**Background**
Pickers in narrow vineyards leave full grape crates standing on the soil between the rows. Two people then carry them to the headland, which is slow and hurts backs. Wine estates and harvest contractors need a ride-on harvest-crate collector: it drives down the alley, picks up each crate by itself, stows the load and later sets the crates down again. It is a middle-priced machine, about 20 a year. The maker is a small farm-machinery welding and sheet-metal shop. It has no budget for press or moulding tools, and the edges of large plates must be rounded by hand.

**Goals**
- Carry nine full crates of 50 kg, 450 kg in all, plus a driver of 100 kg.
- Pick a crate that stands up to 30 mm below or 50 mm above the machine's own ground, 45 mm to one side, or 2° aslant.
- Drive at 2 km/h or more fully loaded, and turn on the spot at the row's end.
- Travel on slopes of up to 10°, along and across.
- Work for four hours on one charge.

**Constraints**
- Crates: Euro containers 600 × 400 × 350 mm that nest 15 mm deep. A rim 24 mm high stands out 12 mm along the long sides; the short sides have a ledge 33 mm above the foot.
- Overall, in any working position: 900 mm wide, 4.0 m long, 2.0 m high.
- Empty mass at most 550 kg, for a light trailer.
- Average ground pressure at most 40 kPa, loaded with driver.
- Ground clearance at least 70 mm.
- 48 V battery supply, to suit the estates' chargers; outdoor electrical parts to IP65.
- Mud, juice, stones and vine shoots are normal.
- The driver must see the crate being picked. Stops must be within reach from the driver's place, from beside the machine and by radio.

**Design reasoning**

**What nine crates and a driver ask**

Load and driver are 550 kg. My first estimate of the empty machine is 400 kg; adding up the groups gives nearer 460 kg. I size for 1,010 kg, or 9.9 kN.

**Three stacks of three**

Nine crates in one layer take 9 × 403 mm = 3.6 m, and the pick-up and driver no longer fit in 4.0 m. Four layers put the top rim at about 1,870 mm, with the mirror still above it. Three layers in three bays end at 1,535 mm. The crates stand with their 600 mm side across the machine. Turned lengthwise, they would add 0.6 m to a machine that is already about 3.5 m long.

**Soft ground, tight turns**

Four small wheels, each with a contact patch of 150 × 100 mm, would press with 165 kPa. Two rubber tracks 180 mm wide bear over 855 mm: 9,900 / (2 × 180 × 855) = 0.032 N/mm², or 32 kPa.

Idler and sprocket stand 15 mm off the ground, which keeps the bearing length to 1.7 times the 500 mm gauge, so the machine can still steer. With a friction coefficient of 0.7, a loaded turn on the spot asks 0.7 × 9,900 × 0.855 / 4 / 0.5 × 0.115 = 340 Nm per sprocket, and 10 % rolling drag brings it to about 400 Nm. Each 2 kW motor with its 56:1 gearbox gives 300 Nm continuously and 450 Nm at peak, so such turns must last seconds only. A 10° climb with 10 % rolling drag needs 2.7 kN; the two sprockets give 5.2 kN.

The idler's spring is preloaded to 6.3 kN. In that turn the track that runs backward loads its idler with twice its 3.5 kN pull, or 6.9 kN, so the spring gives and the track slackens. Before release the preload must rise to about 7.8 kN: nuts 6 mm tighter, which leaves 7 mm of recoil, or a stiffer spring.

**Stacking from below**

A gantry that stacks from above would have to lift every crate over the load. I lift from below instead. The deck raises three crates by 430 mm past sprung pawls, which catch their ledges. It does so twice, and the third layer stays on the deck. Each hanging stack weighs 100 kg, so a pawl carries 490 N, on a shelf 320 mm long.

A scissor lift fits between the tracks, where corner columns would widen the rack. Its arms are 1,000 mm long between their end pins. The hardest case is a full load raised as a whole, when the deck takes up all nine crates at 80 mm of rise: with about 50 kg of deck, 500 × 9.81 / 0.293 = 16.7 kN. The ball-screw actuator gives 25 kN. Four polyethylene shoes on the deck pass the side load on a slope to the rack.

For unloading, a hand lever on each side holds three pawls out. A switch at each pawl, in series with the two others on its side, tells the controller when all three are in.

**Taking a crate by both rims**

Lifting by one rim would put 490 N × 0.2 m = 98 Nm into a thin plastic lip. A cradle therefore takes both long rims: a fixed hook under the far one, and a driven jaw under the near one. The hook's throat is 44 mm high for a 24 mm rim, which leaves room for a crate that stands askew. Skids on the cradle rest on the near rim, so the crate itself sets the jaw's height. Flared guides centre a crate that stands up to 55 mm aside.

The cradle hangs on a carriage that two 08B-1 chains draw 650 mm up a hinged ramp. Cam rails level it on the way, and it sets the crate on two belts. The rails swing the crate up by 34° (0.59 rad) in 222 mm of travel, with its centre 0.52 m from the pivot. With the ramp at 30° the chains must then pull about 490 × (0.5 + 0.52 × 0.59 / 0.222) = 920 N, or 28 Nm at the shaft before friction. The gearmotor gives 95 Nm, and its clutch slips at 120 Nm.

The belts must drag three crates: 150 × 9.81 × 0.3 × 0.043 = 19 Nm, and 11 Nm more up a 10° slope, against 35 Nm from the drum motor.

**The ramp's short lever**

The ramp's actuator gives 8 kN, 10 kN at peak. Its lever is 107 mm with the ramp right down, but only 62 mm with it level, where it gives 494 Nm, 620 at peak. Picking stays well below that. A crate jogged to the bottom of the level ramp asks about 500 Nm, just above the continuous rating but within the peak. At 54 mm of stroke the cradle droops by 34°, and the crate hangs 0.14 m further out: 67 Nm more, which leaves under a tenth to the peak. This stays open: the ramp needs a longer lever, with more stroke under the hood, or a stronger actuator. A tube behind the front cross member takes the ramp's moment into both top rails.

**Making twenty a year**

Laser cutting, folding, sawing and welding need no special dies, so nearly everything is plate or tube. Chassis, track beams and scissor arms are S355; the rack is mostly S235 tube with 1.5 to 2 mm walls, to save mass. Bearing seats in weldments are reamed or milled after welding. Only the idlers are sand-cast, in ductile iron; the track rollers are turned from bar. The track sprockets are cut from 450 HB wear plate. Ski, lattice, fender and other large sheets have their edges brushed by hand.

Tracks, gearmotors, actuators, drum motor, chains, sensors and the 48 V, 100 Ah battery are bought.

**Leads across moving joints**

The jaw's lead runs in an energy chain beside the ramp. It needs 650 / 2 + 18 + π × 28 = 431 mm; 22 links of 20 mm give 440. At the ramp's hinge and the cradle's pivot this lead is clamped on both bodies, with a free loop between. Stop buttons, bumper, safety edge and radio stop act on a two-channel relay, without the controller.

**Assembly and service**

The scissor lift and deck go into the chassis first, then the rack, the two track units, the power unit, and last the ramp, which is built on the bench. Each track unit hangs on four M12 bolts. It must come off to change its gearmotor. The belts have hinged fasteners and are changed in place; hatches give access to their tension screws. Two bolts prop the raised deck.

**Check against the brief**

- Payload: met by calculation for the lift, at 16.7 of 25 kN with 450 kg of crates. The whole frame, with the driver on the step, is still to be load-tested.
- Picking range: laid out for 35 mm below to 60 mm above, 55 mm aside and 3° aslant; to be tested.
- Speed: met, 2.3 km/h. Turning on the spot: met for seconds at a time, at about 400 of 450 Nm, above the motors' continuous rating.
- Slopes: across, met by estimate. The centre of mass is about 0.77 m up and the track's edge 0.34 m out, so it tips at 24°, or at about 20° with a full load raised. Climbing force is met. Lengthwise tipping with only the driver aboard is to be tested.
- Four hours: to be tested. Steady loaded driving takes about 0.9 kW from 4.8 kWh.
- Width: met, 800 mm with a release lever swung out. Length: met, about 3.5 m at the ramp's longest reach. Height: met, 1,790 mm, or about 1,890 mm with a full load raised.
- Empty mass: met on both estimates, 400 and 460 kg; the first machine must be weighed.
- Ground pressure: met, 32 kPa. Clearance: met, 80 mm under the motor guard.
- 48 V: met by the battery; the estates must still say whether their chargers suit lithium iron phosphate. IP65: to be tested. The drives are rated for it, and the battery, the bumper, the carriage's end switch and the console's switches and joystick are ordered to it. Rain can get in through the console's vents, so the contact blocks behind its panels are sealed too.
- View: a mirror 300 mm across hangs ahead of the load; to be tested from the step. Stops: met, with buttons on the console's top and on both its sides, all wired to the same two-channel relay. With one on the left only, a helper on the right would have to reach across 564 mm of console. The radio stop's hand transmitter is bought as a set with its receiver; it is carried, so it isn't drawn.
- Mud, juice, stones and vine shoots: to be tested. Track beams and step have openings for mud, and rubber skirts close the gap above the tracks.
- Middle price: not shown; bought parts and shop hours have to be costed.

Weak spots remain. Below the hood, the ramp's chains are covered only on their outer sides, and the track sprockets can be reached from below. Before release, each chain needs fixed guards where it runs onto its sprockets, closed above and below as well as on the inner side, and each track beam one that keeps hands out of the sprocket's teeth; room for the carriage and a way out for mud have to be worked out. If the carriage climbed with the ramp at 38°, the jaw would strike the threshold, and only the controller prevents that. A crate could be knocked loose, so before release an interlock that works without the controller must keep the carriage from climbing too far for the ramp's slope, and the ramp from sinking too far for the carriage's height. The model still lacks these chain and sprocket guards and this interlock. The flexing life of the cable loops is untested.

design.py (build123d, millimetres) builds the pieces and their assembly, and ends with product, the parts list, where each made piece names the folder of its shop programs. Its other words: bodies: what moves as one, the first standing still; joins: how the copies of a body hold; joints: a tree, each at 0 in the pose drawn; stops: copies that meet at the end of a range; loops: pins that close a linkage; couples: gears, screws, belts and cables; followers: pushed along until they touch; rolls: how it runs on the floor; springs: their two ends; cables: drawn only; order: each copy with the way it comes from, and how far; show: about six seconds of the product at work; along: threaded on before the wire is fixed; carries: the load of its use; yearly: how many are made in a year; spec: the ratings, loads, sizes and flows of such a product; drives: what moves each axis; tools: tool points with their payload. Part 1 of 6:

FILE: design.py
"""Tracked harvest-crate collector for narrow vineyards: a chain ramp takes crates off the soil, two belts carry them aft, and a scissor lift stacks nine of them, three high."""

import math
from functools import cache

from build123d import *


# The ramp points to -y; y = 0 is the face of the front crates. Pairs are listed left (-x) first.
SIDES = (-1, 1)
CLEAR = {3: 3.4, 4: 4.5, 5: 5.5, 6: 6.6, 8: 9, 10: 11, 12: 13, 16: 17}  # clearance holes, ISO 273
PITCH = {3: 0.5, 4: 0.7, 5: 0.8, 6: 1, 8: 1.25, 10: 1.5, 12: 1.75, 16: 2}
ACCESS = {8: 15, 10: 18}  # lets the head of a cap screw into a tube
GROMMET_HOLE = 18
CLINCH_HOLE = 8.7  # self-clinching nut M6
E_CLIPS = {4: 0.7, 10: 1.2}  # thickness by the groove's diameter, DIN 6799

# ---- Crates: Euro containers, three stacks of three
CRATE_L, CRATE_W, CRATE_H = 600, 400, 350
CRATE_NEST = 15  # the foot sinks into the crate below
CRATE_RIB, CRATE_WALL, CRATE_RIM = 12, 3, 24
CRATE_LEDGE = 33  # raised ledge on the short sides, which the pawls catch
CRATE_LEDGE_L, CRATE_TAPER = 344, 8  # the foot's taper leads it into the crate below
BAY = 403
BAYS = [CRATE_W / 2 + k * BAY for k in range(3)]
DECK_Z, HANG_Z = 435, 850  # undersides of the bottom and the middle layer
TOP_Z = HANG_Z + CRATE_H - CRATE_NEST

# ---- Track units: rubber track 180 x 72 x 46
TRACK_X, TRACK_W, TRACK_PITCH, TRACK_LINKS = 250, 180, 72, 46
SPROCKET_TEETH, SPROCKET_TIP, SPROCKET_T = 10, 124, 20
TRACK_R = TRACK_PITCH * SPROCKET_TEETH / 2 / math.pi  # pitch line
TRACK_IN, TRACK_OUT, TRACK_TREAD = 105, 127, 143  # radii of running face, carcass and tread
END_RISE = 15  # idler and sprocket stand off the ground, so that the track bears only between its end rollers, and steers
AXLE_Z = TRACK_TREAD + END_RISE
LUG_GAP, LUG_W, LUG_H = 28, 16, 22
WHEELBASE = (TRACK_LINKS - SPROCKET_TEETH) / 2 * TRACK_PITCH
IDLER_Y = 120  # the beam's own y runs from the idler's axis
DRIVE_Y = IDLER_Y + WHEELBASE
BEAM_GAP, BEAM_T, BEAM_TOP, BEAM_BOTTOM, BEAM_END = 114, 4, 56, -93, 1168
BEAM_IN = TRACK_X - BEAM_GAP / 2 - BEAM_T  # inboard face
STRIP_FROM, NOSE_SLOPE_TO = 135, 75
STRIP_L = BEAM_END - STRIP_FROM
ROLLER_D, ROLLER_WAIST, ROLLER_GAP = 90, 42, LUG_GAP + 2 * LUG_W + 4  # two flanges run on the unbroken rubber beside the lugs
TREAD_W, HUB_BORE = 24, 32  # the idler runs between the lugs, on the steel cores
ROLLER_Z = ROLLER_D / 2 - TRACK_IN - END_RISE
ROLLERS = [250 + k * 285 for k in range(4)]
BEARING_BORE, BEARING_D, BEARING_W = 20, 47, 14  # 6204
SEAT_D = BEARING_D - 0.02  # N7: the outer ring turns with the wheel
WHEEL_SPACER, SHIM_T, AXLE_SHORT = 4, 1, 0.6  # shims, picked to suit, fill the welded gap; the axle is shorter than the rings and spacers that its bolts clamp
YOKE_T, YOKE_W, YOKE_H, YOKE_L, YOKE_PLATE = 6, BEAM_GAP - 2, 30, 118, 20
ROLLER_HUB = BEAM_GAP - 2 * (WHEEL_SPACER + SHIM_T)
IDLER_HUB, IDLER_HUB_D, IDLER_WEB, IDLER_RIM = YOKE_W - 2 * (YOKE_T + WHEEL_SPACER + SHIM_T), 62, 12, 12
RECOIL, TAKE_UP, BACK_OFF = 13, 25, 40  # the idler gives, is set forward, and is drawn back to change the track
SLIDE_BLOCK, SLIDE_PLAY = (44, 24, 6), 0.6
SPRING_D, SPRING_WIRE, SPRING_L, SPRING_FREE, SPRING_COILS = 72, 14, 180, 205, 8  # 6.3 kN as fitted, over twice the track's pull in a loaded turn
RECOIL_TUBE = (40, 2)
BULKHEAD_Y, BULKHEAD_T, BEAM_NOSE, END_PLATE_Y = 410, 10, -75, 1158
SKID_W, SKID_L, SKID_Y = 25, 500, 650
SKID_H = TRACK_IN - BEAM_TOP - BEAM_T
SKID_SCREWS, SKID_SINK = (-180, 0, 180), 2  # the heads lie under the face
SKID_SINK_D = 2.24 * 6 + 2 * SKID_SINK  # ISO 10642
MUD_SLOTS = (560, 740, 920, 1075)
DRIVE_PLATE_T, DRIVE_RING = 15, 98
DRIVE_X = BEAM_IN + BEAM_T  # seat of the gearbox
GEAR_SEAT, GEAR_PCD, GEAR_FLANGE, GEAR_D, GEAR_RATIO = 130, 165, 12, 140, 56
HUB_PILOT, HUB_PCD = 80, 110
HUB_FACE = TRACK_X - SPROCKET_T / 2 - DRIVE_X
MOTOR_FROM, MOTOR_TO, BRAKE_TO, ENCODER_TO = -62, -142, -174, -188

# ---- Chassis
CROSS_TUBE, CROSS_Z = (60, 40, 3), 125
CROSS_YS = (IDLER_Y + 140, IDLER_Y + 972)
MOUNT_T, MOUNT_L, MOUNT_BOLTS, MOUNT_PAD_T, MOUNT_PAD_H = 8, 130, (-48, 48), 12, 30
RAIL_X, RAIL_T, RAIL_FLANGE = 152, 4, 38  # folded channels, in which the lift's rollers run
RAIL_PLAY = 2  # between a roller and the flange that it doesn't bear on
RAIL_H = BEARING_D + RAIL_PLAY + 2 * RAIL_T
RAIL_FOOT = CROSS_Z + CROSS_TUBE[1] / 2
RAIL_Z, RAIL_TOP = RAIL_FOOT + RAIL_T + BEARING_D / 2, RAIL_FOOT + RAIL_H
BRACE_X, BRACE_H, BRACE_TO, KNEE_YS = 138, 100, 520, (-22, 22)  # stiffen the rails where they overhang, and where they lie on the cross tubes
FRONT_Y, REAR_Y, FRAME_Z = -60, 1222, 360  # axes of the rack's two cross tubes; the hoop on the rear one stops the crates
UPRIGHT = (30, 50, 3)
PAD_L, PAD_W, PAD_T, RACK_PAD_T = 80, 60, 10, 12  # the front ones lie ahead of the tracks; the rear ones point inboard, clear of them
PAD_Z = FRAME_Z - CROSS_TUBE[1] / 2 - RACK_PAD_T - PAD_T
PAD_BOLTS = [(58, -16), (58, 16)]
PAD_TONGUE, PAD_WINDOW, PAD_WINDOW_X = 45, 30, 25  # the rack's rear pads prop the bearers, so that the step's load can't skew the frame tube's section
BELLY_W, BELLY_FROM, BELLY_TO, BELLY_T = 300, 40, 1120, 3
BELLY_BOLTS = [(x, y) for y in CROSS_YS for x in (-60, 60)]
BELLY_Z = CROSS_Z - CROSS_TUBE[1] / 2 - BELLY_T
GUARD_T, GUARD_R, GUARD_Z, GUARD_FROM, GUARD_TO, GUARD_SLOPE, GUARD_HEEL = 5, 8, 80, 1340, 1470, 10, 75  # skid under the traction motors
GUARD_BAR, GUARD_BOLTS = (30, 5), (-120, 120)
LIFT_CABLE_X = 16

# ---- Scissor lift and deck
ARM_L, ARM_T, ARM_W, ARM_END, ARM_TIE = 1000, 10, 64, 25, 260
ARM_IN, ARM_OUT = 88, 100  # inboard faces of the inner and the outer arms
TRUSS_T, TRUSS_L, TRUSS_AT, TRUSS_RISE, TRUSS_BOLTS = 2, 300, -200, 20, (-130, 130)  # braces the inner arms' lower halves against sway
AXLE_D, AXLE_BELLY, BUSH_D, BUSH_FLANGE, END_PLAY = 20, 35, 23, 1.5, 0.2
LIFT_ROLLER_X, PIVOT_Y, LIFT = 120, 110, 430
PIVOT_END = RAIL_X - RAIL_T - 2 * SHIM_T  # the pivot axles go in loose, and are shimmed to the rails
RUNNER, RUNNER_X, DECK_BAR, BELT_T = (40, 40, 3), 284, (40, 20, 2), 3
V_GUIDE, V_GROOVE = (6, 4), (7.5, 5)  # the belts' K6 guide, and its groove in wear strips and rollers
WEAR_T, WEAR_SCREW_X, WEAR_SCREWS, WEAR_SINK = 8, -12, (-440, 0, 440), 1
WEAR_SINK_D = 2.24 * 5 + 2 * WEAR_SINK  # ISO 10642
DECK_FROM, DECK_TO, DECK_BARS, RUNNER_Z = 72, 1120, (96, 402, 805, 1096), DECK_Z - BELT_T - WEAR_T
DECK_L = DECK_TO - DECK_FROM
DECK_RAIL_Z = RUNNER_Z - RUNNER[2] - DECK_BAR[1] - RAIL_T - BEARING_D / 2
ARM_ANGLE = math.degrees(math.asin((DECK_RAIL_Z - RAIL_Z) / ARM_L))
ARM_SPAN = ARM_L * math.cos(math.radians(ARM_ANGLE))
crosshead_travel = lambda rise: ARM_SPAN - math.sqrt(ARM_L**2 - (DECK_RAIL_Z - RAIL_Z + rise) ** 2)
LIFT_STROKE = round(crosshead_travel(LIFT))
PROP_Y = PIVOT_Y + ARM_SPAN - LIFT_STROKE + 35  # an M12 bolt dropped through each deck rail props the raised lift for service
INNER_FACE, OUTER_FACE = (x + ARM_T + BUSH_FLANGE + END_PLAY for x in (ARM_IN, ARM_OUT))
DRUM_D, DRUM_Y, DRUM_END, DRUM_FLATS, DRUM_L = 80, 28, 25, 20, 2 * RUNNER_X - 2  # the belts' drum motor
TAIL_D, TAIL_Y, TAIL_SLACK, TAIL_TAKE_UP, BELT_W, DECK_EAR_T = 50, 1162, 14, 8, 40, 6
DRUM_Z, TAIL_Z = (DECK_Z - BELT_T - d / 2 for d in (DRUM_D, TAIL_D))
BELT_X, ROLLER_CAP = (DRUM_L - BELT_W) / 2, 30
TAKE_UP_LUG, TAKE_UP_Y = (12, 20, 10), TAIL_Y - 34
DECK_SHOE, DECK_SHOE_Z, DECK_SHOE_SCREWS, DECK_PLAY = (20, 40), RUNNER_Z - RUNNER[1] / 2, (-9, 9), 0.5  # four shoes slide on the rack's guides, and take the side load on a slope
DECK_SHOE_SINK, DECK_GUIDE_YS = 2, [DECK_FROM + DECK_L / 2 + side * 201 for side in SIDES]
DECK_SHOE_SINK_D = 2.24 * 5 + 2 * DECK_SHOE_SINK  # ISO 10642

# ---- Rack
RACK_IN, RACK_TOP = 315, 940
FRONT_TUBE, POST, SILL, TOP_RAIL, RIB, CAP_T = (60, 40, 2), (30, 60, 2), (60, 30, 1.5), (50, 30, 1.5), (30, 30, 1.5), 6
RACK_X, RACK_OUT = RACK_IN + POST[0] / 2, RACK_IN + POST[0]
RACK_FLOOR = FRAME_Z + CROSS_TUBE[1] / 2
POST_FRONT, POST_BACK = FRONT_Y - POST[1] / 2, FRONT_Y + POST[1] / 2
HOOP_X, HOOP_TOP, HOOP_CORNER = RACK_IN - RIB[0] / 2, 1605, 80
HOOP_FRONT, HOOP_BACK = REAR_Y - RIB[1] / 2, REAR_Y + RIB[1] / 2
RIBS = [BAYS[0] + BAY / 2, BAYS[1] + BAY / 2, REAR_Y]
PANEL_T, PANEL_FROM, PANEL_TO = 1, 425, 900
PANEL_NOTCH = 4  # room round the stiffener's end for its weld
SKIRT_T, SKIRT_L, SKIRT_FROM, SKIRT_TO, SKIRT_Z = 2, 1190, 330, 399, 390  # rubber closes the gap between sill and track, and gives way to stones
SKIRT_Y, SKIRT_SCREWS = 590, range(-575, 576, 230)
HATCH, HATCH_AT, HATCH_LAP, HATCH_SCREWS = (86, 50), (1138, 600), 10, (-56, 56)  # with the deck raised to it, key and spanner reach the tail roller's screws
SLAT, DECK_GUIDE_FROM, DECK_GUIDE_TO = (20, 10, 1.5), 400, 860  # section of the deck's guides and the crates' stops
CRATE_STOP_FROM, CRATE_STOP_TO, CRATE_STOP_LEAD = 445, 1225, 60  # they bear on a crate's flat face, and keep its rim ahead of the hoop
FENCE_D, FENCE_LEAD, FENCE_FROM, FENCE_TO, FENCE_ZS = 10, 60, 10, 1190, (690, 896)  # rods that keep the crates centred over the pawls
END_FENCE_L = 275  # the lower rods end short of the drum's socket and the tension lugs, which rise past them
SENSOR_YS, SENSOR_Z, SENSOR_X = (-3, 1188), 520, 325  # the lift runs only with the mouth clear and a crate at the hoop
AHEAD_Z, TAB_W, TAB_T = 270, 24, 3  # a third sensor sees the crate on the soil
HEADER_T, HEADER_Z, HEADER_FLANGES = 4, 828, (30, 50)  # front cross member: underside; upper and lower flange
PASS_Y, PASS_ZS = -65, (850, 880)  # cables to the ramp run through the left post and inside the header, clear of the rising crates
STIFFENER, STIFFENER_L, STIFFENER_Z = (25, 50, 2), 2 * RACK_IN, RACK_TOP - TOP_RAIL[0] / 2  # takes the header's twist into both top rails
THRESHOLD_T, THRESHOLD_FOOT, THRESHOLD_KNEE, THRESHOLD_SLOPE, THRESHOLD_L = 3, 320, 423, 10, 20  # its lip ends 52 short of the belts, and just below them
EDGE, EDGE_Y, EDGE_LUG_T, EDGE_SCREW_X, EDGE_CABLE_X, EDGE_NIPPLE = (570, 25, 50), -53, 3, 297, -250, 9  # safety edge between the lip and the belts
FUNNEL_T, FUNNEL_ANGLE, FUNNEL_L, FUNNEL_H = 5, 25, 110, 140  # take a crate that stands up to 55 aside
COLUMN_T, COLUMN_X, COLUMN_W, COLUMN_Z, COLUMN_H = 2.5, -420, 95, 330, 605
JUNCTION_X, JUNCTION_Z, JUNCTION_SCREWS = -372, 592, (-70, 70)
PAWL_Z, PAWL_ROD, PAWL_T, PAWL_FINGERS, PAWL_SWING = 770, 12, 6, (-140, 140), 10
PAWL_BAR, PAWL_BAR_L, PAWL_BAR_Z, PAWL_BAR_GAP = (20, 20, 1.5), 360, 838, 7
PAWL_STOP_T, PAWL_STOPS = 5, (-172, 172)  # a loaded pawl's bar bears on two lugs of the top rail
PAWL_SWITCH, PAWL_SWITCH_Y, PAWL_SWITCH_Z, PAWL_SWITCH_SCREWS = (17, 28, 6), -157, 812, [(-4.5, 5), (4.5, 5)]  # sees the bar when the pawl is in
PAWL_HEEL, PAWL_TAIL = -28, -46  # below the rod: the stop, and the spring's axis
RETURN_D, RETURN_WIRE, RETURN_L, RETURN_FREE, RETURN_COILS = 13, 1.2, 22, 31, 5
SHELF, SHELF_TIP, SHELF_TOP = (16, 320, 5), CRATE_L / 2 - CRATE_RIB + 1, HANG_Z + CRATE_LEDGE  # carries a crate along its whole ledge
RELEASE_T, RELEASE_LUG_T, RELEASE_PIN_HOLE = 4, 10, 16  # a lever turns each pawl rod, whose pins hold the pawls out for unloading
RELEASE_Y, RELEASE_R = HOOP_BACK + RELEASE_LUG_T, RACK_TOP - TOP_RAIL[0] / 2 - PAWL_Z
RELEASE_LEAN = 7  # of those pins
PAWL_ROD_FROM, PAWL_ROD_TO = POST_BACK - 12, RELEASE_Y + RELEASE_T
PAWL_PINS = (HOOP_FRONT - 2, HOOP_BACK + 2)
CLAMP_YS, CLAMP_Z, CLAMP_OUT, CLAMP_PILOT = (200, 650, 1100), 388, 11, 3.8  # cable clamps on the left sill
POST_SCREW_Y, POST_SCREWS, RAIL_SCREW_Y, RAIL_PIN_Y = -78, (635, 845, 922), -8, 75

# ---- Mast and mirror
MAST_D, MAST_WALL, MAST_R, MAST_FOOT, MAST_TOP = 25, 3, 85, RACK_TOP + CAP_T, 1778
MAST_SEAM, MAST_VENT = 1400, 1215
BRACKET_T, BRACKET_W = 5, 36
MIRROR_D, MIRROR_Y, MIRROR_Z, MIRROR_TILT, MIRROR_EAR, VISOR_H = 300, -183, 1726, 19, 45, 42  # y and z of the clamp bolt

# ---- Ramp; its own origin is the chain shaft, its own y runs up the slope
RAMP_ANGLE, RAMP_DOWN, SHAFT_Y, SHAFT_Z = 38, 19, -195, 832
RAMP = Location((0, SHAFT_Y, SHAFT_Z), (RAMP_ANGLE, 0, 0))
HINGE = (-125, 1000)
LUG_X, LUG_T, HANGER_T = 216, 10, 8
HINGE_SHIM = 1  # under each sleeve's collar; picked from 0 to 2 to suit the welded widths, it centres the ramp and sets its end play
HANGER_BOLTS = [(100, 100), (88, 62), (62, 32)]
CHEEK_X, CHEEK_T = 195, 4
CHEEK_OUT = CHEEK_X + CHEEK_T
HOOD_T, HOOD_TOP, HOOD_BACK, HOOD_SHOULDER, HOOD_NOSE, HOOD_FOLD = 2, 140, 149, -28, -164, 58
HOOD_SCREWS = [(-10, 121), (42, 121)]
LATTICE_W, LATTICE_T, LATTICE_TOP, LATTICE_H, LATTICE_FROM, LATTICE_TO = 170, 3, 30, 40, -50, -792
WINDOWS = [(57, -225, -300, 57, -345, -425), (49, -455, -517, 48, -538, -609), (40, -628, -679, 37, -694, -746)]  # horn x, y; notch; flank x, y; point
HEAD_TUBE, HEAD_AT, HEAD_PLATE_T = (40, 40, 3), (95, 100), 15
SPINE_X, SPINE_T = 24.5, 6
ANCHOR, ROD_EYE, PIN_D = (-58, 915), (-115, 108), 12  # the actuator's pins, on the rack and on the ramp
RAMP_RETRACTED, RAMP_STROKE = 265, 100
CHAIN_PITCH, CHAIN_LINKS, CHAIN_TEETH, CHAIN_X = 12.7, 140, 15, 162  # 08B-1
CHAIN_R = CHAIN_PITCH / 2 / math.sin(math.pi / CHAIN_TEETH)
TOE_Y = -(CHAIN_LINKS - CHAIN_TEETH) / 2 * CHAIN_PITCH  # lower axle
TOE_TUBE, RETURN_W, GUSSET_Z = (25, 2), 18, 6
SHAFT_D, SHAFT_FROM, SHAFT_TO = 25, -234, 224
KEY_W, KEY_H, KEY_L, KEY_DEPTH = 8, 7, 25, 4  # DIN 6885
KEYWAY = KEY_W - 0.04  # P9 in the shaft
KEYS = (-217, -CHAIN_X + 10, CHAIN_X - 10)
FLANGE_BOLTS, BEARING_ANGLE = 75, 62  # flanged bearing unit
CHAIN_TAKE_UP = 7  # motor and bearing slide up the ramp in slots
CHAIN_MOTOR_PCD, CHAIN_MOTOR_D, CHAIN_RATIO = 64, 80, 100
GUIDE_W, GUIDE_T, GUIDE_GAP, GUIDE_Z, GUIDE_FROM, GUIDE_TO = 14, 5, 22.6, 29, -818, -42  # two flats for the carriage's rollers
OUTRIGGER, OUTRIGGER_AT, OUTRIGGER_X, STEADY_SCREW = (25, 25, 2), (-328, 10), 138, (46, 33)
SWITCH_X, SWITCH_AT, TRIM_T = 122, (-243, -17), 4
SKI_W, SKI_SLOT, SKI_T, SKI_R, SKI_ROOT, SKI_KNEE = 112, 40, 5, 6, -750, -799
SKI_FOLDS, SKI_SHANK, SKI_BLADE, SKI_BOLT_AT = (19, 50), 200, 464, 444
SKI_TANG = (54, -680)
SKI_BOLTS = [(side * x, y) for x, y in ((40, -768), SKI_TANG) for side in SIDES]
STAY_D, STAY_Y, STAY_ANGLE, STAY_L, SHOE_W, SHOE_T = 16, -632, 42.5, 680, 20, 10

# ---- Carriage; its own origin is the lower axle
STROKE = 650
GRIP_T, GRIP_GAP, GRIP_SHIM = 8, 20, 0.5
GRIP_IN, GRIP_OUT = CHAIN_X - GRIP_GAP / 2 - GRIP_T, CHAIN_X + GRIP_GAP / 2 + GRIP_T
GRIP_ROLLERS = [(-16, GUIDE_Z), (75, GUIDE_Z)]
GRIP_TOP, GRIP_NOSE, CRADLE_AT = (24, 112), (-62, 82), (-59, -57)
LINK_Y, LINK_Z, LINK_T, LINK_GAP = 4.75 * CHAIN_PITCH, -CHAIN_R - 13, 1.6, 11.5  # attachment link 08B-1 M2: its holes, its lugs and the room between them
LINK_SCREWS, ANCHOR_BOLTS = ([(LINK_Y + way * dy, z) for way in SIDES] for dy, z in ((CHAIN_PITCH / 2, LINK_Z), (23, -46)))

# ---- Cradle, which carries a crate level by both its long rims; its own origin is its pivot on the carriage
# It picks a crate that stands from 35 below the tracks to 60 above them, and up to 3 degrees aslant. The carriage leaves its lower stop only with the ramp raised.
#   1. With the cradle at READY the machine drives on, until the guides have centred the crate and the threshold has squared it. It backs until the sensor under the threshold loses the crate, 28 off.
#   2. Ramp and carriage lower the pivot plumb, through PICK. The cam rails fall away there, so the arms' skids land on the near rim, lie on it by their weight, and gauge the jaw.
#   3. The rim sensor ends the move when the far rim stands before the hook's throat. The machine backs the hook under it, and the jaw shuts under the near rim.
#   4. The pivot rises plumb to READY. From there the cam rails lessen the cradle's droop as the carriage climbs, and the controller keeps the ramp's slope equal to that droop.
#   5. The cradle passes under the header and sets the crate on the belts, and the jaw opens.
# Stored crates stand too close for the jaw, and are parted on the threshold for unloading.
#   1. The belts push the front crate into the hook, and the carriage gives way to PARTING. The next crate has then pushed it off the drum, and it lies on the hook and the threshold's lip.
#   2. The belts alone draw the other crates back by 80. Belts and carriage return together to SET_DOWN, and the jaw shuts in the gap. The last crate needs no parting.
#   3. The moves of the pick, in reverse, stand the crate on the soil.
READY, PICK, PARTING = (145, 23), (74, 30), (430, 1.5)  # stroke, and the ramp's slope
STOWED, LEVEL, SET_DOWN, DROOP = (0, 6), (300, 0), (STROKE, PARTING[1]), 34  # stroke, and droop from the ramp
CAM = [STOWED, (26, 18), (54, DROOP), (78, DROOP), LEVEL, (STROKE - 40, 0), SET_DOWN]
CAM_T, CAM_W, CAM_SCREWS, CAM_SCREW_Z = 10, 22, (-110, -240, -350, -702), -17
FOLLOWER_D, FOLLOWER_W, FOLLOWER_AT = 26, 12, (169, 67)  # KR26
CRADLE_X, CRADLE_T, CRADLE_Z, CRADLE_H = 58, 10, -56, 23  # the arms' inboard face; their underside and depth over the crate
CRADLE_NOSE, THROAT_L, THROAT_H = 37, 50, 12  # the skids reach past the jaw's pin; over the far rim the arms are relieved
CRADLE_TUBE, CRADLE_TUBE_AT, CRADLE_LINK_X, CRADLE_LINK_T = (30, 30, 2), (164, -29), 120, 8
CRADLE_HUB_D, CRADLE_HUB_L = 32, 36
PIVOT_L = CRADLE_HUB_L + 2 * (BUSH_FLANGE + END_PLAY)
HOOK_Y, HOOK_Z = 320, CRADLE_Z - CRATE_RIM - 8  # the crate's far face, and the top of the bars that carry it
RIM_BAR, RIM_REACH, RIM_LEAD = (150, 20, 6), CRATE_RIB - 1, 3
JAW_T, JAW_PLAY, JAW_PIN_D, JAW_AT = 10, 0.5, 10, (HOOK_Y + CRATE_W - CRATE_RIB / 2, CRADLE_Z + 9)  # right over the lip, so that the load doesn't open it
JAW_HORN, JAW_STROKE, JAW_LINK_T, JAW_LINK_PIN = 14, 20, 5, 5  # the jaw opens past square, so that its bar stands 5 above the skids
JAW_SWING = 2 * math.degrees(math.asin(JAW_STROKE / 2 / JAW_HORN))
HORN_AT = (JAW_STROKE / 2, JAW_HORN * math.cos(math.radians(JAW_SWING / 2)))
JAW_RAM, JAW_RAM_Y, JAW_RAM_EYE, JAW_RAM_SCREWS = (36, 110), 204, 145, (25, 95)  # its actuator: section and length, front end; eye and screws from there
JAW_X, JAW_RAM_Z = CRADLE_X - JAW_RAM[0] / 2, JAW_AT[1] + HORN_AT[1]

# ---- Leads that move: a clamped loop at each hinge, and an energy chain along the ramp
CONDUIT_D, CONDUIT_PITCH, CONDUIT_CLAMP, CONDUIT_CLAMP_AT, CONDUIT_COVER = 16, 29, (53, 30, 27), (-50, 900), 3  # twin clamp DIN 3015-3, inside the column's flange
CONDUIT_X = COLUMN_X + COLUMN_T + CONDUIT_CLAMP[2] / 2
CONDUIT_R, CONDUIT_TOPS, CONDUIT_OUT = 60, (1020, 1030), 85  # the loops rise so high, and stand so far out of the elbows
LEAD_D, LEAD_X, LOOP_R = 5, 100, 30  # the jaw's lead crosses the hinge on the left, the end switch's on the right
CLIP_EYE, CLIP_FOOT = (11, 6), 2  # the cable lies so far beside a clip's screw, and off its seat
CLIP_TAB_W, CLIP_TAB_SCREW = 16, LEAD_X + CLIP_EYE[0] - LATTICE_W / 2
HEADER_CLIP = (POST_BACK - HEADER_FLANGES[0] - CLIP_EYE[1], RACK_TOP + CLIP_TAB_SCREW)  # the hinge loop's two ends, on the rack and on the ramp
HEAD_CLIP = (HEAD_AT[0] + 8, HEAD_AT[1] - HEAD_TUBE[1] / 2 - CLIP_EYE[1])
HINGE_LOOP_SLOPE, LATTICE_CLIP_Y = 62, -130
ENERGY_W, ENERGY_H, ENERGY_INSIDE, ENERGY_R, ENERGY_PITCH, ENERGY_LINKS = 17, 15, 10, 28, 20, 22
ENERGY_END_L, ENERGY_SCREWS, ENERGY_FLOOR, ENERGY_PILOT = 32, (16, 26), 2, 2.3
FIXED_END = (OUTRIGGER_AT[0] - sum(ENERGY_SCREWS) / 2, OUTRIGGER_AT[1] + (OUTRIGGER[1] + ENERGY_H) / 2)  # on the left outrigger, near the middle of the travel
MOVING_END = (102, FIXED_END[1] - 2 * ENERGY_R)  # on the carriage
ENERGY_BEND_Y = (FIXED_END[0] + TOE_Y + MOVING_END[0] + math.pi * ENERGY_R - ENERGY_LINKS * ENERGY_PITCH) / 2
TOW_T, TOW_FROM, TOW_TO, TOW_Z = 2.5, 27, 110, MOVING_END[1] + ENERGY_H / 2
GLIDE_T, GLIDE_W, GLIDE_FROM, GLIDE_TO, GLIDE_Z = 1.5, 31, -715, -30, MOVING_END[1] - ENERGY_H / 2 - 1.5
TOW_CLIP, LINK_CLIP_Y, PIVOT_LOOP_Y = (-133, 40, TOW_Z - CLIP_EYE[1]), 105, 36  # the two ends of the cradle's loop, and its bight from the pivot

# ---- Power unit behind the load
BEARER, BEARER_X, BEARER_TO = (40, 40, 3), 132, 1620
TRAY_W, TRAY_FROM, TRAY_TO, TRAY_T, TRAY_H = 560, 1254, 1608, 2.5, 45
MAT_T, MAT_SQUEEZE, BATTERY, BATTERY_Y = 5, 1, (440, 270, 240), 1460
STRAP_T, STRAP_W, STRAP_YS, STRAP_BOLT_X = 2.5, 30, (1390, 1530), 246
BOX, BOX_T, BOX_Z, BOX_MOUNT, BOX_MOUNT_H = (500, 340, 140), 3, 890, (222, 140), 20
BOX_Y = HOOP_BACK + BOX_MOUNT_H
BOX_MOUNTS = [(i * BOX_MOUNT[0], k * BOX_MOUNT[1]) for k in SIDES for i in SIDES]
BOX_BAR = (30, 5)
LID_T, LID_H, GASKET_T, GASKET_SQUEEZE, LID_SCREWS, LID_SCREW_Z = 2, 32, 6, 2, (-100, 100), BOX[2] - 14
GLAND_Z = 25  # from the box's back
PAWL_GLANDS = {-1: -185, 1: -222}  # their seals have a hole for each of a side's three leads
GLANDS = {25: [(-100, -1), (100, -1), (182, -1), (222, -1), (20, 1), (184, 1)], 20: [(-63, -1), (63, -1), (-LIFT_CABLE_X, -1), (LIFT_CABLE_X, -1), (145, -1), (-145, -1), *[(x, -1) for x in PAWL_GLANDS.values()], (-204, 1), (-150, 1), (-78, 1)]}  # x, and bottom or top wall
UNITS = {  # size, places in the box, screws
    "Traction controller": ((110, 100, 55), [(87, -65), (-87, -65)], [(i * 45, k * 40) for i in SIDES for k in SIDES]),
    "Motor driver": ((60, 90, 36), [(200, -65), (0, -65), (200, 55)], [(0, -35), (0, 35)]),
    "Contactor": ((56, 56, 62), [(-35, 35), (35, 35)], [(-19, 0), (19, 0)]),
    "Fuse holder": ((90, 32, 40), [(20, 112)], [(-35, 0), (35, 0)]),
    "Bus bar": ((56, 30, 40), [(184, 132)], [(-18, 0), (18, 0)]),
    "Fuse block": ((80, 110, 40), [(118, 55)], [(0, -45), (0, 45)]),
    "Converter": ((70, 120, 40), [(-190, -66)], [(0, -50), (0, 50)]),
    "Radio receiver": ((70, 36, 28), [(-78, 128)], [(-25, 0), (25, 0)]),
}
RELAY, RELAY_AT = (22.5, 99, 114.5), (-94, 50)
DIN_RAIL, DIN_SCREWS = (52, 35, 7.5), (-18, 18)  # top-hat rail EN 60715
BOARD, BOARD_AT, BOARD_Z = (110, 120, 1.6), (-178, 60), 10
BOARD_HOLES = [(i * 50, k * 55) for i in SIDES for k in (-1, 0, 1)]
PLUGS = {"Supply": (42, 17), "Safety relay": (42, -18), "Radio": (42, 38), "Drives": (28, -47), "Console": (-26, 47), "Trunk": (-18, -47), "Left pawls": (12, 47), "Right pawls": (-42, 22)}
CONSOLE_T, CONSOLE_FROM, CONSOLE_TOP = 2, 1250, 1180
CONSOLE_SCREW_YS, CONSOLE_SCREW_ZS = (1350, 1570), (RACK_FLOOR + 28, CONSOLE_TOP - 20)
DOOR_W, DOOR_FROM, DOOR_TO, DOOR_LAP = 512, 445, 1085, 21  # opening through which lid, fuses and battery are reached
DOOR_SCREWS = [(side * (DOOR_W / 2 + 11), z) for side in SIDES for z in (DOOR_FROM + 20, (DOOR_FROM + DOOR_TO) / 2, DOOR_TO - 20)]
PANEL_HOLE, PANEL_KEY = 22.3, (3.2, 24.1)  # with its keyway, IEC 60947-5-1
FLANGED_CONTROLS, CONTROL_FLANGE = {"Joystick": (44, 54), "Isolator": (54, 58)}, 5  # cut-out, and the square of the four screws
CONTROLS = {"Joystick": (-160, 1555), "Stop button": (0, 1555), "Reset button": (-90, 1480), "Key switch": (70, 1480), "Isolator": (-20, 1430)}
# The keypad starts a pick or an unloading, and jogs ramp, chain, jaw, belts and lift both ways. The lift runs only while one hand holds its key and the other the joystick's dead man's switch
KEYPAD, KEYPAD_AT, KEYPAD_KEYS, KEYPAD_PITCH = (112, 88, 14), (195, 1545), (4, 3), 25
KEYPAD_SCREWS = [(i * 44, k * 32) for i in SIDES for k in SIDES]
ANTENNA_AT = (235, 1420)
SIDE_STOP, CHARGE_AT = (1480, 1080), (1465, 740)
STEP_W, STEP_FROM, STEP_TO, STEP_Z, STEP_T, STEP_H, STEP_ARM_T = 460, 1640, 1960, 240, 2.5, 35, 6
STEP_BOLTS = (1530, 1595)
FENDER_T, FENDER_X, FENDER_FROM, FENDER_FOOT, FENDER_LIP = 2, 365, 1270, 120, 24  # toe board, with a wing round each sprocket
FENDER_Y = STEP_FROM - 2 * FENDER_T
FENDER_BOLTS, TOE_BOARD_BOLTS = [(side * 265, y) for side in SIDES for y in (1295, 1590)], [(side * 70, STEP_FROM + FENDER_LIP / 2) for side in SIDES]
GRAB_D, GRAB_WALL, GRAB_R, GRAB_X, GRAB_L, GRAB_Z = 25, 2, 75, 170, 125, 1290  # the driver's hand rail; a fist passes between it and the joystick at full throw
BUMPER_SCREWS, BUMPER_Z = (-190, 190), STEP_Z - STEP_T - STEP_H / 2


# ======== Ways of drawing and placing


def outline(*corners):
    """A face through corners (x, y), or (x, y, radius) where they are rounded."""
    with BuildSketch(mode=Mode.PRIVATE) as face:
        Polygon(*[corner[:2] for corner in corners], align=None)
        for x, y, radius in [corner for corner in corners if len(corner) > 2]:
            fillet(face.vertices().sort_by_distance((x, y, 0))[0], radius)
    return face.sketch


def oblong(x0, x1, y0, y1, radius=None):
    return outline(*[(x, y, radius) if radius else (x, y) for x, y in ((x0, y0), (x1, y0), (x1, y1), (x0, y1))])


def mirrored(*corners):
    """The corners of one half, followed by their images in the y axis."""
    return [*corners, *[(-corner[0], *corner[1:]) for corner in reversed(corners) if corner[0]]]


def circle_of(d, count, start=0):
    return [(d / 2 * math.cos(a), d / 2 * math.sin(a)) for a in (math.radians(start + k * 360 / count) for k in range(count))]


def holes(d, *points):
    with Locations(*points):
        Circle(d / 2, mode=Mode.SUBTRACT)


def turn(*corners, mode=Mode.ADD):
    """Revolves a half section (radius, z) about z."""
    revolve(Plane.XZ * outline(*corners), Axis.Z, mode=mode)


def rod(d, z0, z1, x=0, y=0, mode=Mode.ADD):
    with Locations((x, y, (z0 + z1) / 2)):
        Cylinder(d / 2, z1 - z0, mode=mode)


def block(x0, x1, y0, y1, z0, z1, mode=Mode.ADD):
    with Locations(((x0 + x1) / 2, (y0 + y1) / 2, (z0 + z1) / 2)):
        Box(x1 - x0, y1 - y0, z1 - z0, mode=mode)


def drill(d, depth, *places):
    """Holes down the z of each place."""
    with Locations(*places):
        Cylinder(d / 2, depth, align=(Align.CENTER, Align.CENTER, Align.MAX), mode=Mode.SUBTRACT)


def tapped(size, depth):
    """Half section of a blind tapped hole, from its mouth down: thread, three more pitches of core, the drill's point."""
    core, floor = (size - PITCH[size]) / 2, depth + 3 * PITCH[size]
    return [(size / 2, 0), (size / 2, depth), (core, depth), (core, floor), (0, floor + core * math.tan(math.radians(31)))]


def tap_ends(size, depth, length):
    for end in SIDES:
        turn((0, end * length / 2), *[(r, end * (length / 2 - z)) for r, z in tapped(size, depth)], mode=Mode.SUBTRACT)


def tube(plane, size, start, end):
    """Rectangular hollow section (w, h, wall), along the plane's normal."""
    w, h, wall = size
    with BuildSketch(plane.offset(start), mode=Mode.PRIVATE) as section:
        RectangleRounded(w, h, 1.5 * wall)
        RectangleRounded(w - 2 * wall, h - 2 * wall, 0.5 * wall, mode=Mode.SUBTRACT)
    extrude(section.sketch, end - start, dir=plane.z_dir)


def bend(plane, start, end, angle, t, radius):
    """Axis of a bend along the edge from start to end of a sheet on the plane, and the plane of the flange, which lies to the left of that edge."""
    a, way = plane.from_local_coords(start), (plane.from_local_coords(end) - plane.from_local_coords(start)).normalized()
    axis = Axis(a + plane.z_dir * (t + radius if angle > 0 else -radius), way)
    swing = lambda v: v.rotate(Axis((0, 0, 0), way), angle)
    return axis, Plane(axis.position + swing(a - axis.position), x_dir=way, z_dir=swing(plane.z_dir))


def fold(start, end, angle, t, leg, radius=None, plane=Plane.XY):
    """Folds a flange up (or down, at a negative angle) from an edge of the sheet. leg is its straight length or its face; gives the flange's plane."""
    axis, flange = bend(plane, start, end, angle, t, radius or t)
    a, b = plane.from_local_coords(start), plane.from_local_coords(end)
    revolve(Face(Wire.make_polygon([a, b, b + plane.z_dir * t, a + plane.z_dir * t])), axis if angle > 0 else axis.reverse(), abs(angle))
    extrude(flange * (leg if isinstance(leg, Sketch) else oblong(0, (b - a).length, 0, leg)), t, dir=flange.z_dir)
    return flange


def facing(point, way):
    """A place whose z points along way."""
    return Location(Plane(point, z_dir=way))


def across(x, y=0, z=0, way=1):
    """A place whose z points across the machine; its x runs to the rear."""
    return Location(Plane((x, y, z), x_dir=(0, 1, 0), z_dir=(way, 0, 0)))


def outward(side, x, y=0, z=0):
    return across(side * x, y, z, side)


def inward(side, x, y=0, z=0):
    return across(side * x, y, z, -side)


def beside(side, x, t, y=0, z=0):
    """Place of a plate drawn in side view, whose inboard face is x from the middle."""
    return across(x if side > 0 else -x - t, y, z)


def athwart(x, y, z, way=-1):
    """Place of a plate drawn in front view (or, if way is 1, in rear view)."""
    return Location(Plane((x, y, z), x_dir=(-way, 0, 0), z_dir=(0, way, 0)))


def under(x=0, y=0, z=0):
    """A place that faces down."""
    return Location((x, y, z), (180, 0, 0))


def clip_place(eye, way, off):
    """Place of a cable clip, by its eye, the cable's way and the normal of its seat."""
    return Location(Plane(eye, x_dir=way, z_dir=off)) * Pos(0, -CLIP_EYE[0], -CLIP_EYE[1])


def on_ramp(x, y, z):
    return tuple((RAMP * Pos(x, y, z)).position)


UP, DOWN, FORE, AFT, RIGHT, LEFT = (0, 0, 1), (0, 0, -1), (0, -1, 0), (0, 1, 0), (1, 0, 0), (-1, 0, 0)
UP_RAMP, OFF_RAMP = tuple(Plane(RAMP).y_dir), tuple(Plane(RAMP).z_dir)
HINGE_ON_RAMP = tuple((RAMP.inverse() * Pos(0, *HINGE)).position)[1:]
ACTUATOR_LINE = Vector(on_ramp(0, *ROD_EYE)) - Vector(0, *ANCHOR)
RAMP_EXTENSION = ACTUATOR_LINE.length - RAMP_RETRACTED
SKI_SHANK_PLANE = bend(Plane.XY, (0, SKI_KNEE), (-1, SKI_KNEE), SKI_FOLDS[0], SKI_T, SKI_R)[1]
SKI_BLADE_PLANE = bend(SKI_SHANK_PLANE, (0, SKI_SHANK), (1, SKI_SHANK), SKI_FOLDS[1], SKI_T, SKI_R)[1]
SKI = RAMP * Pos(0, 0, LATTICE_TOP - LATTICE_T - SKI_T)
BLADE = SKI * Location(SKI_BLADE_PLANE) * Pos(0, 0, SKI_T)  # on the blade's upper face
STAY = RAMP * Location((0, STAY_Y, LATTICE_TOP), (90 - STAY_ANGLE, 0, 0))
SHOE = BLADE * across(-SHOE_W / 2)


# ======== Track units


def beam_side():
    """Side plate of a track beam, with the idler's slot and the rollers' holes."""
    length, high, _ = SLIDE_BLOCK
    with BuildSketch(mode=Mode.PRIVATE) as plate:
        add(outline((BEAM_NOSE, -35, 25), (ROLLERS[0] - 40, BEAM_BOTTOM, 60), (BEAM_END, BEAM_BOTTOM, 20), (BEAM_END, BEAM_TOP), (NOSE_SLOPE_TO, BEAM_TOP, 60), (BEAM_NOSE, 35, 25)))
        add(oblong(-length / 2 - TAKE_UP, length / 2 + BACK_OFF, -(high + SLIDE_PLAY) / 2, (high + SLIDE_PLAY) / 2, 3), mode=Mode.SUBTRACT)
        holes(CLEAR[10], *[(y, ROLLER_Z) for y in ROLLERS])
        with Locations(*[(y, -10) for y in (600, 780)]):
            SlotOverall(140, 76, mode=Mode.SUBTRACT)  # mud falls out
    return plate.sketch


@cache
def make_outer_beam_plate():
    with BuildPart() as plate:
        with BuildSketch():
            add(beam_side())
            for start, end in ((125, 300), (BULKHEAD_Y + 16, 495)):  # the spanner reaches the tensioner's nuts here
                add(oblong(start, end, -36, 30, 12), mode=Mode.SUBTRACT)
            with Locations((960, -10)):
                SlotOverall(140, 76, mode=Mode.SUBTRACT)
        extrude(amount=BEAM_T)
    return plate.part


def mount_bolts(*tubes):
    return [(y - IDLER_Y + dy, CROSS_Z - AXLE_Z) for y in tubes for dy in MOUNT_BOLTS]


@cache
def make_inner_beam_plate():
    with BuildPart() as plate:
        with BuildSketch():
            add(beam_side())
            holes(CLEAR[12], *mount_bolts(*CROSS_YS))
            with Locations((315, -5)):
                SlotOverall(130, 60, mode=Mode.SUBTRACT)  # mud falls out of the spring
        extrude(amount=BEAM_T)
    return plate.part


@cache
def make_beam_top():
    with BuildPart() as strip:
        with BuildSketch():
            add(oblong(-BEAM_GAP / 2 - BEAM_T, BEAM_GAP / 2 + BEAM_T, 0, STRIP_L))
            holes(CLEAR[6], *[(0, SKID_Y - STRIP_FROM + y) for y in SKID_SCREWS])
            with Locations(*[(0, y - STRIP_FROM) for y in MUD_SLOTS]):
                SlotOverall(130, 70, rotation=90, mode=Mode.SUBTRACT)  # mud falls through
        extrude(amount=BEAM_T)
    return strip.part


@cache
def make_bulkhead():
    with BuildPart() as plate:
        with BuildSketch():
            add(outline(*mirrored((BEAM_GAP / 2, -42), (BEAM_GAP / 2, BEAM_TOP - 6), (BEAM_GAP / 2 - 6, BEAM_TOP))))
            holes(16.5, (0, 0))  # guides the tension screw
        extrude(amount=BULKHEAD_T)
    return plate.part


def make_recoil_stop():
    """Guides the spring, and meets its washer before the coils close."""
    return make_ring(RECOIL_TUBE[0], RECOIL_TUBE[0] - 2 * RECOIL_TUBE[1], SPRING_L - RECOIL)


@cache
def make_beam_end():
    """Closes the beam, and ties the drive plate to the outer plate and the top."""
    with BuildPart() as plate:
        extrude(oblong(0, BEAM_GAP - DRIVE_PLATE_T, -70, BEAM_TOP), BEAM_T)
    return plate.part


@cache
def make_beam_pad():
    with BuildPart() as pad:
        with BuildSketch():
            RectangleRounded(MOUNT_L, MOUNT_PAD_H, 5)
            holes(12, *[(y, 0) for y in MOUNT_BOLTS])
        extrude(amount=MOUNT_PAD_T)
    return pad.part

@cache
def make_drive_plate():
    """Reaches over the last roller to the rear cross tube, whose bolts it takes."""
    bolts = [(y - WHEELBASE, z) for y, z in mount_bolts(CROSS_YS[1])]
    (front, level), roller, arch = bolts[0], ROLLERS[-1] - WHEELBASE, ROLLER_D / 2 + 4
    low = level - MOUNT_PAD_H / 2
    with BuildPart() as plate:
        with BuildSketch():
            Circle(DRIVE_RING)
            add(outline((front - 16, low, 8), (roller, low), (roller, ROLLER_Z), (0, ROLLER_Z), (0, BEAM_TOP), (roller - 30, BEAM_TOP, 40), (front - 16, level + 14, 8)))
            holes(2 * arch, (roller, ROLLER_Z))
            holes(GEAR_SEAT, (0, 0))  # H8 seat of the gearbox's spigot
            holes(10, *circle_of(GEAR_PCD, 8, 22.5))
            holes(12, *bolts)
        extrude(amount=DRIVE_PLATE_T)
    return plate.part


@cache
def make_track_sprocket():
    with BuildPart() as sprocket:
        with BuildSketch():
            Circle(TRACK_IN)
            with PolarLocations(0, SPROCKET_TEETH):
                add(outline((TRACK_IN - 8, -21), (SPROCKET_TIP, -8, 6), (SPROCKET_TIP, 8, 6), (TRACK_IN - 8, 21)))
            holes(HUB_PILOT, (0, 0))  # H7 on the hub's pilot
            holes(CLEAR[10], *circle_of(HUB_PCD, 6))
            holes(24, *circle_of(166, SPROCKET_TEETH))  # mud falls through
        extrude(amount=SPROCKET_T)
    return sprocket.part


def wheel_bore(hub):
    """Half of a wheel's bore, from the middle to the hub's face: a 6204 seat with its lead-in."""
    return [(HUB_BORE / 2, 0), (HUB_BORE / 2, hub / 2 - BEARING_W - 2), (20, hub / 2 - BEARING_W - 1), (20, hub / 2 - BEARING_W), (SEAT_D / 2, hub / 2 - BEARING_W), (SEAT_D / 2, hub / 2 - 0.8), (SEAT_D / 2 + 0.8, hub / 2)]


def both_ends(half):
    """A half section from its upper half, which starts and ends at z = 0."""
    return [*half[1:-1], *[(r, -z, *rest) for r, z, *rest in reversed(half[1:-1])]]


ROLLER_RIM = [(ROLLER_D / 2 - 2, ROLLER_HUB / 2), (ROLLER_D / 2, ROLLER_HUB / 2 - 2), (ROLLER_D / 2, ROLLER_GAP / 2 + 2), (ROLLER_D / 2 - 2, ROLLER_GAP / 2), (ROLLER_WAIST / 2, ROLLER_GAP / 2), (ROLLER_WAIST / 2, 0)]
IDLER_DISC = [(IDLER_HUB_D / 2, IDLER_HUB / 2), (IDLER_HUB_D / 2 + 1, IDLER_WEB / 2, 10), (TRACK_IN - IDLER_RIM - 10, IDLER_WEB / 2, 8), (TRACK_IN - IDLER_RIM, TREAD_W / 2)]


@cache
def make_track_roller():
    with BuildPart() as roller:
        turn(*both_ends(wheel_bore(ROLLER_HUB) + ROLLER_RIM))
    return roller.part


@cache
def make_idler():
    with BuildPart() as idler:
        turn(*both_ends([*wheel_bore(IDLER_HUB), *IDLER_DISC, (TRACK_IN - 2, TREAD_W / 2), (TRACK_IN, TREAD_W / 2 - 2), (TRACK_IN, 0)]))
    return idler.part


def axle_side(length, belly, shoulder):
    """Outside of a stepped axle, from one end to the middle."""
    return [(AXLE_D / 2 - 0.8, length / 2), (AXLE_D / 2, length / 2 - 0.8), (AXLE_D / 2, shoulder), (belly / 2 - 0.5, shoulder), (belly / 2, shoulder - 0.5), (belly / 2, 0)]


AXLES = {  # length, diameter between the shoulders, shoulder from the middle
    "Roller axle": (ROLLER_HUB + 2 * WHEEL_SPACER - AXLE_SHORT, 25, ROLLER_HUB / 2 - BEARING_W),
    "Idler axle": (IDLER_HUB + 2 * WHEEL_SPACER - AXLE_SHORT, 25, IDLER_HUB / 2 - BEARING_W),
    "Base axle": (2 * PIVOT_END, AXLE_BELLY, ARM_OUT - END_PLAY),
    "Crosshead": (2 * (LIFT_ROLLER_X + BEARING_W), AXLE_BELLY, ARM_IN - END_PLAY),
}
AXLE_THREAD = 20


@cache
def make_stepped_axle(name):
    length = AXLES[name][0]
    with BuildPart() as axle:
        turn(*both_ends([(0, 0), (0, length / 2), *axle_side(*AXLES[name])]))
        tap_ends(10, AXLE_THREAD, length)
    return axle.part


SLEEVES = {  # outside, bore, length
    "Wheel spacer": (26.9, 20.5, WHEEL_SPACER),
    "Base spacer": (25, 21, PIVOT_END - OUTER_FACE),
    "Deck spacer": (25, 21, PIVOT_END - INNER_FACE),
    "Crosshead spacer": (25, 21, LIFT_ROLLER_X - INNER_FACE),
    "Roller spacer": (25, 21, LIFT_ROLLER_X - OUTER_FACE),
    "Toe tube": (TOE_TUBE[0], TOE_TUBE[0] - 2 * TOE_TUBE[1], 2 * CHAIN_X - RETURN_W),
    "Toe spacer": (TOE_TUBE[0], TOE_TUBE[0] - 2 * TOE_TUBE[1], CHEEK_X - CHAIN_X - RETURN_W / 2),
    "Gripper spacer": (10, 7, GRIP_GAP),
    "Anchor spacer": (10, 7, (GRIP_GAP - LINK_GAP) / 2),
    "Tie spacer": (AXLE_D, CLEAR[8], GRIP_GAP),
    "Pivot sleeve": (AXLE_D, CLEAR[8], PIVOT_L),
    "Jaw spacer": (14, 11, CRADLE_X - JAW_X - JAW_T / 2 - JAW_PLAY),
}


@cache
def make_ring(d, bore, length):
    with BuildPart() as ring:
        with BuildSketch():
            Circle(d / 2)
            holes(bore, (0, 0))
        extrude(amount=length)
    return ring.part


def make_sleeve(name):
    return make_ring(*SLEEVES[name])


@cache
def make_yoke_arm():
    with BuildPart() as arm:
        with BuildSketch():
            add(oblong(-SLIDE_BLOCK[0] / 2, YOKE_L, -YOKE_H / 2, YOKE_H / 2))
            holes(10.5, (0, 0))
        extrude(amount=YOKE_T)
    return arm.part


@cache
def make_yoke_plate():
    with BuildPart() as plate:
        with BuildSketch():
            add(outline(*mirrored((22, -24, 10), (42, -YOKE_H / 2, 10), (YOKE_W / 2, -YOKE_H / 2), (YOKE_W / 2, YOKE_H / 2), (42, YOKE_H / 2, 10), (22, 24, 10))))
            holes(16, (0, 0))
        extrude(amount=YOKE_PLATE)
    return plate.part


@cache
def make_slide_block():
    """Carries the idler in the beam's slot, and is renewed when it is worn."""
    with BuildPart() as slide:
        with BuildSketch():
            RectangleRounded(*SLIDE_BLOCK[:2], 3)
            holes(10.5, (0, 0))
        extrude(amount=SLIDE_BLOCK[2])
    return slide.part


def make_recoil_spring():
    return make_ring(SPRING_D, SPRING_D - 2 * SPRING_WIRE, SPRING_L)


@cache
def make_skid():
    with BuildPart() as skid:
        with BuildSketch(Plane.YZ):  # its ends slope, to lead the track on
            add(outline(*mirrored((SKID_L / 2 + SKID_H / 2, -SKID_H / 2), (SKID_L / 2 - SKID_H / 2, SKID_H / 2))))
        extrude(amount=SKID_W / 2, both=True)
        with Locations(*[(0, y, SKID_H / 2) for y in SKID_SCREWS]):
            CounterSinkHole(CLEAR[6] / 2, SKID_SINK_D / 2, counter_sink_angle=90)
    return skid.part


def loop_round(*wheels):
    """The line of a belt round wheels (centre, radius), which are listed clockwise."""
    pairs = list(zip(wheels, wheels[1:] + wheels[:1]))
    outs = [(b - a).normalized().rotate(Axis.Z, math.degrees(math.acos((ra - rb) / (b - a).length))) for (a, ra), (b, rb) in pairs]
    edges = []
    for ((a, ra), (b, rb)), out, next_out in zip(pairs, outs, outs[1:] + outs[:1]):
        edges += [Edge.make_line(a + out * ra, b + out * rb), Edge.make_tangent_arc(b + out * rb, out.rotate(Axis.Z, -90), b + next_out * rb)]
    return Wire(edges)


def track_line(r):
    """The track's line that lies at radius r on idler and sprocket."""
    return loop_round((Vector(0, 0), r), (Vector(WHEELBASE, 0), r), *[(Vector(y, ROLLER_Z), r - TRACK_IN + ROLLER_D / 2) for y in (ROLLERS[-1], ROLLERS[0])])


def track_places(shift):
    """Where the links lie on the track's pitch line; their y points outward."""
    line = track_line(TRACK_R)
    return [Location(Plane(line @ s, x_dir=line % s, z_dir=UP)) for s in ((k + shift) / TRACK_LINKS for k in range(TRACK_LINKS))]


@cache
def make_track():
    cores, gaps = track_places(0), track_places(0.5)
    inside, outside, tread = (r - TRACK_R for r in (TRACK_IN, TRACK_OUT, TRACK_TREAD))
    lug = outline(*mirrored((17, inside + 1), (8, inside - LUG_H)))
    bar = outline(*mirrored((18, outside - 3), (13, tread)))
    with BuildPart() as track:
        extrude(Face(track_line(TRACK_OUT)), TRACK_W / 2, both=True)
        extrude(Face(track_line(TRACK_IN)), TRACK_W / 2, both=True, mode=Mode.SUBTRACT)
        extrude([place * oblong(-22, 22, inside - 6, outside + 2).face() for place in gaps], TREAD_W / 2 + 0.5, both=True, mode=Mode.SUBTRACT)  # windows for the teeth
        for side, bars in zip(SIDES, (cores, gaps)):
            extrude([Pos(0, 0, side * LUG_GAP / 2) * place * lug.face() for place in cores], LUG_W, dir=(0, 0, side))
            extrude([Pos(0, 0, side * LUG_GAP / 2) * place * bar.face() for place in bars], (TRACK_W - LUG_GAP) / 2, dir=(0, 0, side))
    return track.part


# The traction gearmotor: z = 0 is the seat of its flange


@cache
def make_gear_housing():
    with BuildPart() as housing:
        turn((10.1, MOTOR_FROM), (GEAR_D / 2, MOTOR_FROM), (GEAR_D / 2, -GEAR_FLANGE), (95, -GEAR_FLANGE), (95, 0), (GEAR_SEAT / 2 - 0.02, 0), (GEAR_SEAT / 2 - 0.02, 28), (GEAR_SEAT / 2 - 1, 29),
             (45.05, 29), (45.05, -20), (60.2, -20), (60.2, -52), (10.1, -52))
        drill(CLEAR[10], GEAR_FLANGE, *circle_of(GEAR_PCD, 8, 22.5))
    return housing.part


@cache
def make_gear_hub():
    with BuildPart() as hub:
        turn((0, -25), (10.2, -25), (10.2, -51.8), (60, -51.8), (60, -20.2), (45, -20.2), (45, 29.5), (64, 29.5), (64, HUB_FACE), (HUB_PILOT / 2 - 0.02, HUB_FACE), (HUB_PILOT / 2 - 0.02, HUB_FACE + 13), (HUB_PILOT / 2 - 1, HUB_FACE + 14), (0, HUB_FACE + 14))
        drill(10, 17, *[(x, y, HUB_FACE) for x, y in circle_of(HUB_PCD, 6)])
    return hub.part


@cache
def make_traction_stator():
    with BuildPart() as stator:
        turn((10.05, MOTOR_TO), (GEAR_D / 2 - 4, MOTOR_TO), (GEAR_D / 2 - 1, MOTOR_TO + 3), (GEAR_D / 2 - 1, MOTOR_FROM), (10.05, MOTOR_FROM), (10.05, MOTOR_FROM - 8), (45, MOTOR_FROM - 8), (45, MOTOR_TO + 8), (10.05, MOTOR_TO + 8))
        block(-142, -60, -20, 20, MOTOR_TO, MOTOR_FROM - 12)  # terminal box, with sockets for power and signals
    return stator.part


@cache
def make_traction_rotor():
    with BuildPart() as rotor:
        rod(20, ENCODER_TO + 6, -26)  # ends in the sun wheel
        rod(89, MOTOR_TO + 8.2, MOTOR_FROM - 8.2)
        rod(77, MOTOR_TO - 7, MOTOR_TO - 0.3)  # brake disc
    return rotor.part


@cache
def make_traction_brake():
    with BuildPart() as brake:
        turn((11, BRAKE_TO), (49, BRAKE_TO), (51.5, BRAKE_TO + 2.5), (51.5, MOTOR_TO), (40, MOTOR_TO), (40, MOTOR_TO - 7.3), (11, MOTOR_TO - 7.3))
        block(45, 100, -4, 4, BRAKE_TO + 8, BRAKE_TO + 14)  # hand release, for towing
    return brake.part


@cache
def make_traction_encoder():
    with BuildPart() as encoder:
        turn((0, ENCODER_TO), (28, ENCODER_TO), (30, ENCODER_TO + 2), (30, BRAKE_TO), (11, BRAKE_TO), (11, ENCODER_TO + 4), (0, ENCODER_TO + 4))
    return encoder.part


# ======== Chassis


@cache
def make_cross_tube():
    with BuildPart() as cross:
        tube(Plane.YZ, CROSS_TUBE, MOUNT_T - BEAM_IN, BEAM_IN - MOUNT_T)
        for d, depth in ((CLEAR[8], CROSS_TUBE[1]), (ACCESS[8], CROSS_TUBE[2])):
            drill(d, depth, *[(x, 0, CROSS_TUBE[1] / 2) for x, _ in BELLY_BOLTS[:2]])
        drill(GROMMET_HOLE, CROSS_TUBE[0], facing((LIFT_CABLE_X, CROSS_TUBE[0] / 2, 0), AFT))  # the lift's cable
    return cross.part


@cache
def make_mount_flange():
    with BuildPart() as flange:
        with BuildSketch():
            add(outline(*mirrored((MOUNT_L / 2, -25, 6), (MOUNT_L / 2, 16, 6), (30, AXLE_Z + BEAM_TOP - CROSS_Z, 10))))
            holes(CLEAR[12], *[(y, 0) for y in MOUNT_BOLTS])
        extrude(amount=MOUNT_T)
    return flange.part


def roller_rail(start, end, bears):
    """A folded channel along x, the same at both ends. The scissor's pivot is level with a roller that bears on the upper (1) or the lower (-1) flange."""
    web, half = RAIL_H / 2 - 2 * RAIL_T, (end - start) / 2
    with BuildPart(mode=Mode.PRIVATE) as rail:
        with BuildSketch():
            add(oblong(-half, half, -web, web))
            holes(10.5, *[(way * (half + start - PIVOT_Y), bears * RAIL_PLAY / 2) for way in SIDES])
        extrude(amount=RAIL_T)
        fold((-half, web), (half, web), 90, RAIL_T, RAIL_FLANGE - 2 * RAIL_T)
        fold((half, -web), (-half, -web), 90, RAIL_T, RAIL_FLANGE - 2 * RAIL_T)
    return rail.part


def rail_place(side, start, end, z):
    return Location(Plane((side * RAIL_X, (start + end) / 2, z), x_dir=(0, -side, 0), z_dir=(-side, 0, 0)))


CHASSIS_ENDS = (POST_FRONT - 8, REAR_Y + UPRIGHT[1] / 2 + 8)


@cache
def make_chassis_rail():
    return roller_rail(*CHASSIS_ENDS, -1)


@cache
def make_rail_brace():
    """Stands on the rail, and carries the front upright back over the cross tube."""
    start = FRONT_Y + UPRIGHT[1] / 2
    with BuildPart() as brace:
        with BuildSketch():
            add(outline((start, 0), (BRACE_TO, 0), (BRACE_TO, 6), (CROSS_YS[0] - CROSS_TUBE[0] / 2, BRACE_H, 100), (start, BRACE_H / 2)))
            holes(40, *[(y, 32) for y in range(80, 321, 60)])
        extrude(amount=RAIL_T)
    return brace.part


@cache
def make_knee():
    """Ties a rail's web to the cross tube and the mount flange."""
    with BuildPart() as knee:
        extrude(oblong(0, BEAM_IN - MOUNT_T - RAIL_X, 0, RAIL_H - 2 * RAIL_T), RAIL_T)
    return knee.part


UPRIGHT_L = PAD_Z - RAIL_TOP


@cache
def make_upright():
    with BuildPart() as upright:
        tube(Plane.XY, UPRIGHT, 0, UPRIGHT_L)
    return upright.part


def pad(t, hole, tongue=0):
    start, end, half = -3, PAD_L - 3, PAD_W / 2
    back = [(BEARER[1], half, 6), (BEARER[1], half + tongue, 10), (start, half + tongue, 10)] if tongue else [(start, half, 5)]
    with BuildPart() as plate:
        with BuildSketch():
            add(outline((start, -half, 5), (end, -half, 5), (end, half, 5), *back))
            if tongue:
                holes(PAD_WINDOW, (PAD_WINDOW_X, 0))
            holes(hole, *PAD_BOLTS)
        extrude(amount=t)
    return plate.part


@cache
def make_chassis_pad():
    return pad(PAD_T, CLEAR[10])


@cache
def make_rack_pad():
    return pad(RACK_PAD_T, 10)


@cache
def make_bearer_pad():
    return pad(RACK_PAD_T, 10, PAD_TONGUE)
